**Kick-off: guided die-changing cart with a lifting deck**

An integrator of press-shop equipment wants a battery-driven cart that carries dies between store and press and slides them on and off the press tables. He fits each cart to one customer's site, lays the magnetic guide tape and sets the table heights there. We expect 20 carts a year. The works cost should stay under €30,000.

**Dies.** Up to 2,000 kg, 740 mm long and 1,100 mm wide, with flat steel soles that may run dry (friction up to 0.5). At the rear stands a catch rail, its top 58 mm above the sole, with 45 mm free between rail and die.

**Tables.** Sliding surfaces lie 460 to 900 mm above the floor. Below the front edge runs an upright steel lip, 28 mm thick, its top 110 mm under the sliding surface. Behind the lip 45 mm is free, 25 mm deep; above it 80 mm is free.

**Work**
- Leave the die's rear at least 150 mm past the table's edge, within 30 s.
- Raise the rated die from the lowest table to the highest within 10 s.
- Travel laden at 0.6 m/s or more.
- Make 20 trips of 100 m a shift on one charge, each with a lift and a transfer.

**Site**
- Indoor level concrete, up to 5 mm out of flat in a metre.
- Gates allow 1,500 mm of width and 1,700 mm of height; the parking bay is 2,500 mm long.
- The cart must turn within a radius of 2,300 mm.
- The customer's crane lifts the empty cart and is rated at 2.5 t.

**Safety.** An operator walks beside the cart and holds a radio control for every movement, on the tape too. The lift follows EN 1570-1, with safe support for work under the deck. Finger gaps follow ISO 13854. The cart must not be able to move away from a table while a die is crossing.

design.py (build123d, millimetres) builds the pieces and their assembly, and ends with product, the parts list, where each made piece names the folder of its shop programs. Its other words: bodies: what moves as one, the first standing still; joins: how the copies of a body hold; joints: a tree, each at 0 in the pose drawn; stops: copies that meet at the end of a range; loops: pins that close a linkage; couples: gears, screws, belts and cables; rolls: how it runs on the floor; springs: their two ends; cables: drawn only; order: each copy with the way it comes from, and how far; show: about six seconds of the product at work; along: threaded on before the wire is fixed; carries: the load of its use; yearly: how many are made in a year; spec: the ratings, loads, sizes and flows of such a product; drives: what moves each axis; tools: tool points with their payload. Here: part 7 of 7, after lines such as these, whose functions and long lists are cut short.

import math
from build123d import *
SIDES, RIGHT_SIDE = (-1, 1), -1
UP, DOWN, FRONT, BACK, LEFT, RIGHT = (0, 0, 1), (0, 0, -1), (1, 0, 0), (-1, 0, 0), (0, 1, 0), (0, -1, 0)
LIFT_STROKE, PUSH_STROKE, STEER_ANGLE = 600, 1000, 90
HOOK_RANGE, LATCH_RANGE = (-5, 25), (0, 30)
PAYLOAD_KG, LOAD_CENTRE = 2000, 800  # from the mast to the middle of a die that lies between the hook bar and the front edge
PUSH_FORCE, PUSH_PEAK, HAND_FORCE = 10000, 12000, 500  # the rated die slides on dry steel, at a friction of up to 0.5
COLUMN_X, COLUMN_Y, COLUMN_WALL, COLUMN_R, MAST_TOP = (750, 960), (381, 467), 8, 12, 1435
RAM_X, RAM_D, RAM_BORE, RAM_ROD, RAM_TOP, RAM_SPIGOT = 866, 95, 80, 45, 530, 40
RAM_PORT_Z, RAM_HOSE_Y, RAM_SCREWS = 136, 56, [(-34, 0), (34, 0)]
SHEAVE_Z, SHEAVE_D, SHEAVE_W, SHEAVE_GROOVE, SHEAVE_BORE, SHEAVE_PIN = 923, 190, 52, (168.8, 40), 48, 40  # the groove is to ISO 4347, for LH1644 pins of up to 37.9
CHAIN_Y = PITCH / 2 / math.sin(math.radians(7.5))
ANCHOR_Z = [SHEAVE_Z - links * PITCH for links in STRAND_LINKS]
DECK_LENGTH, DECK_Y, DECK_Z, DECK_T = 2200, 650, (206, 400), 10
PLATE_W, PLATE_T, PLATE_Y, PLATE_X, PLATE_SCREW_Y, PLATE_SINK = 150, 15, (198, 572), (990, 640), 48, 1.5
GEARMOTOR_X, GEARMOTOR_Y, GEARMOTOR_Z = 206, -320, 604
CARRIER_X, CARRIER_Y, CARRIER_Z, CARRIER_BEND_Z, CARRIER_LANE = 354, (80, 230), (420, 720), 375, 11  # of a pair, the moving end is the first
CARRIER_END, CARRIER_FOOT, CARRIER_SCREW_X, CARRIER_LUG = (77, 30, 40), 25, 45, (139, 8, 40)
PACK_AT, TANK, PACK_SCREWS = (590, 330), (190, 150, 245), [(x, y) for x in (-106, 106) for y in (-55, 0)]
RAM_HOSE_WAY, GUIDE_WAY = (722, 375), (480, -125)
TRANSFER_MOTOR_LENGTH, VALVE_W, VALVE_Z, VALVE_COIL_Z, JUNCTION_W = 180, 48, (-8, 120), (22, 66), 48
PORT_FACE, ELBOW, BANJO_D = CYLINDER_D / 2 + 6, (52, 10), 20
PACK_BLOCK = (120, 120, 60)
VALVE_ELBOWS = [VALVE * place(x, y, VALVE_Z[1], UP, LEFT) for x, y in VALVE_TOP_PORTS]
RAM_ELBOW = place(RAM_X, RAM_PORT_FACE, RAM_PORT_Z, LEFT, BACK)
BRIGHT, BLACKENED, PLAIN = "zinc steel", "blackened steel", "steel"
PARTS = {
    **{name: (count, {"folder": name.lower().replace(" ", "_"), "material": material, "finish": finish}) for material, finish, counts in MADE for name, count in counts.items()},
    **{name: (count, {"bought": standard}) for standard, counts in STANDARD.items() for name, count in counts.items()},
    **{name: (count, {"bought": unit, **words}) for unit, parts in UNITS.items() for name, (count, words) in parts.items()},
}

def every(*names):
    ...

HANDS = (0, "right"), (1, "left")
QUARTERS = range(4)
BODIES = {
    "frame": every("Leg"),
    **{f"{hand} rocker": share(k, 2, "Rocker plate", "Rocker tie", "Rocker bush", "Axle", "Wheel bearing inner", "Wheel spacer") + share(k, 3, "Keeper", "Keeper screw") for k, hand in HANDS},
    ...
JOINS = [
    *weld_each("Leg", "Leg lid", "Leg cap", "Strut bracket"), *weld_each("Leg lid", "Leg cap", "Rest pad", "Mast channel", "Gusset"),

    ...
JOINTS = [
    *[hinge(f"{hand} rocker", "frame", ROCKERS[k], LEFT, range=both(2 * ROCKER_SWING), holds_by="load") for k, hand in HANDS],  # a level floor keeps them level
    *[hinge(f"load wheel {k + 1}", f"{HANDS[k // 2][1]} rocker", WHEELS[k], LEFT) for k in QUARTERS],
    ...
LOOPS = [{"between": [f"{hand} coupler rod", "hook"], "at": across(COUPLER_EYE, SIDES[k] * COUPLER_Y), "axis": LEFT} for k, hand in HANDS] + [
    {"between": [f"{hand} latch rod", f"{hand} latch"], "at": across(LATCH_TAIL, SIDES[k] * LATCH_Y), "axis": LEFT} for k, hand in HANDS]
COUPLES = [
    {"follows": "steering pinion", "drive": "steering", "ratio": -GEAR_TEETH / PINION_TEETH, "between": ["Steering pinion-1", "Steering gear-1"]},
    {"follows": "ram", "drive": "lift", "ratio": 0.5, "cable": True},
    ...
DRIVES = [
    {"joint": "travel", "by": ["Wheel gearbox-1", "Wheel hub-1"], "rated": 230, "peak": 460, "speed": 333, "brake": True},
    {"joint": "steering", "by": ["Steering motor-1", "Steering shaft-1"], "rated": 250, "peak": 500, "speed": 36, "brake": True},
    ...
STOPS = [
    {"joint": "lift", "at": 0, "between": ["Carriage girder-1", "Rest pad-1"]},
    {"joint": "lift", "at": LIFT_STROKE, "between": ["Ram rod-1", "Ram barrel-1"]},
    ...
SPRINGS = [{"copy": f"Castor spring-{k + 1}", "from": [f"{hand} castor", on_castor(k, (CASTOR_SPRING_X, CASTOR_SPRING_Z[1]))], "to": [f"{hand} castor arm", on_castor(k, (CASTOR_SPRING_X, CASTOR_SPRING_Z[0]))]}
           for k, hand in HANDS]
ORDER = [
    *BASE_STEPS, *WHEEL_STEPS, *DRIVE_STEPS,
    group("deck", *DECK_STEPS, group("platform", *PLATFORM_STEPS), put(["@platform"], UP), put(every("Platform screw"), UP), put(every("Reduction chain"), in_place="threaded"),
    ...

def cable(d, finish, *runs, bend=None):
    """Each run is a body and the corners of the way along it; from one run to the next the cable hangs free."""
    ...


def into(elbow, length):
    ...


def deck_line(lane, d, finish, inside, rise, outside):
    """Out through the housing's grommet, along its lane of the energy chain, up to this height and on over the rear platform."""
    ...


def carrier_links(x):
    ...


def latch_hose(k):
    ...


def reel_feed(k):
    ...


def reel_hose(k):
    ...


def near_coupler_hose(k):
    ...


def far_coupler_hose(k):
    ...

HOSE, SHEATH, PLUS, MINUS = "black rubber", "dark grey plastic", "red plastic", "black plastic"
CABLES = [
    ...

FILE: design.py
    cable(12, HOSE, ("frame", (PACK_AT[0] + PACK_BLOCK[0] / 2, RAM_HOSE_WAY[1] + 4, 630), (RAM_HOSE_WAY[0] + 4, RAM_HOSE_WAY[1] + 4, 630), (RAM_HOSE_WAY[0] + 4, RAM_HOSE_WAY[1] + 4, 280), (720, 170, 280), (720, 170, RAM_PORT_Z),
                     *into(RAM_ELBOW, 94))),
    *[deck_line(k, 10, HOSE, [(x, 270, 640), (x, 220, 640), (x - 20, 222)], GEARMOTOR_Z + VALVE_Z[1] + ELBOW[1], into(VALVE_ELBOWS[1 - k], 120)) for k, x in enumerate((580, 600))],
    *[latch_hose(k) for k in QUARTERS],
    *[hose(k) for hose in (reel_feed, reel_hose, near_coupler_hose, far_coupler_hose) for k, _ in HANDS],
    *[carrier_links(CARRIER_X + s * (CARRIER_END[0] / 2 - 1)) for s in SIDES],
    # the lift chain's line of pins, which runs off the sheave as the ram rises
    cable(20, BLACKENED, ("frame", (RAM_X, -CHAIN_Y, ANCHOR_Z[0]), (RAM_X, -CHAIN_Y, ANCHOR_Z[0] + 1)),
          ("ram", *[(RAM_X, y, SHEAVE_Z + z) for y, z in ((-CHAIN_Y, -2), (-CHAIN_Y, CHAIN_Y), (CHAIN_Y, CHAIN_Y), (CHAIN_Y, -2))]), ("deck", (RAM_X, CHAIN_Y, ANCHOR_Z[1] + 1), (RAM_X, CHAIN_Y, ANCHOR_Z[1]))),
]

product = {
    "name": "Battery die-changing cart with mast lift and push-pull beam",
    "yearly": 20,
    "pieces": {name: words for name, (_, words) in PARTS.items()},
    "bodies": BODIES,
    "joins": JOINS,
    "joints": JOINTS,
    "stops": STOPS,
    "springs": SPRINGS,
    "loops": LOOPS,
    "couples": COUPLES,
    "drives": DRIVES,
    "rolls": {"along": FRONT, "driven_by": "travel",
              "wheels": [["travel", "Drive wheel-1"], *[[f"load wheel {k + 1}", f"Load wheel-{k + 1}"] for k in QUARTERS], *[[f"{hand} castor wheel", f"Castor wheel-{k + 1}"] for k, hand in HANDS]]},
    "tools": [{"on": "Hatch-1", "at": (COLUMN_X[1] + LOAD_CENTRE, 0, DECK_Z[1] + PLATE_T), "payload_kg": PAYLOAD_KG}],
    "carries": [{"on": every("Inner deck plate", "Outer deck plate"), "newtons": round(PAYLOAD_KG * 9.81)}],
    "cables": CABLES,
    "order": ORDER,
    "show": [
        {"move": {"steering": 45}, "seconds": 0.5},
        {"move": {"steering": 0}, "seconds": 0.5},
        {"move": {"travel": 270}, "seconds": 1},
        {"move": {"lift": LIFT_STROKE}, "seconds": 1.2},
        {"move": {"right latch": LATCH_RANGE[1], "left latch": LATCH_RANGE[1], "hook": HOOK_RANGE[1]}, "seconds": 0.4},
        {"move": {"push": PUSH_STROKE}, "seconds": 1},
        {"move": {"hook": 0}, "seconds": 0.4},
        {"move": {"push": 0}, "seconds": 1},
        {"move": {"right latch": 0, "left latch": 0}, "seconds": 0.3},
        {"move": {"lift": 0}, "seconds": 1},
    ],
    "spec": {"grams": 1700000, "volts": 48,
             "loads": [{"on": "Hook bar-1", "newtons": PUSH_FORCE, "way": FRONT}, {"on": "Guard loop-1", "newtons": HAND_FORCE, "way": FRONT}]},
}
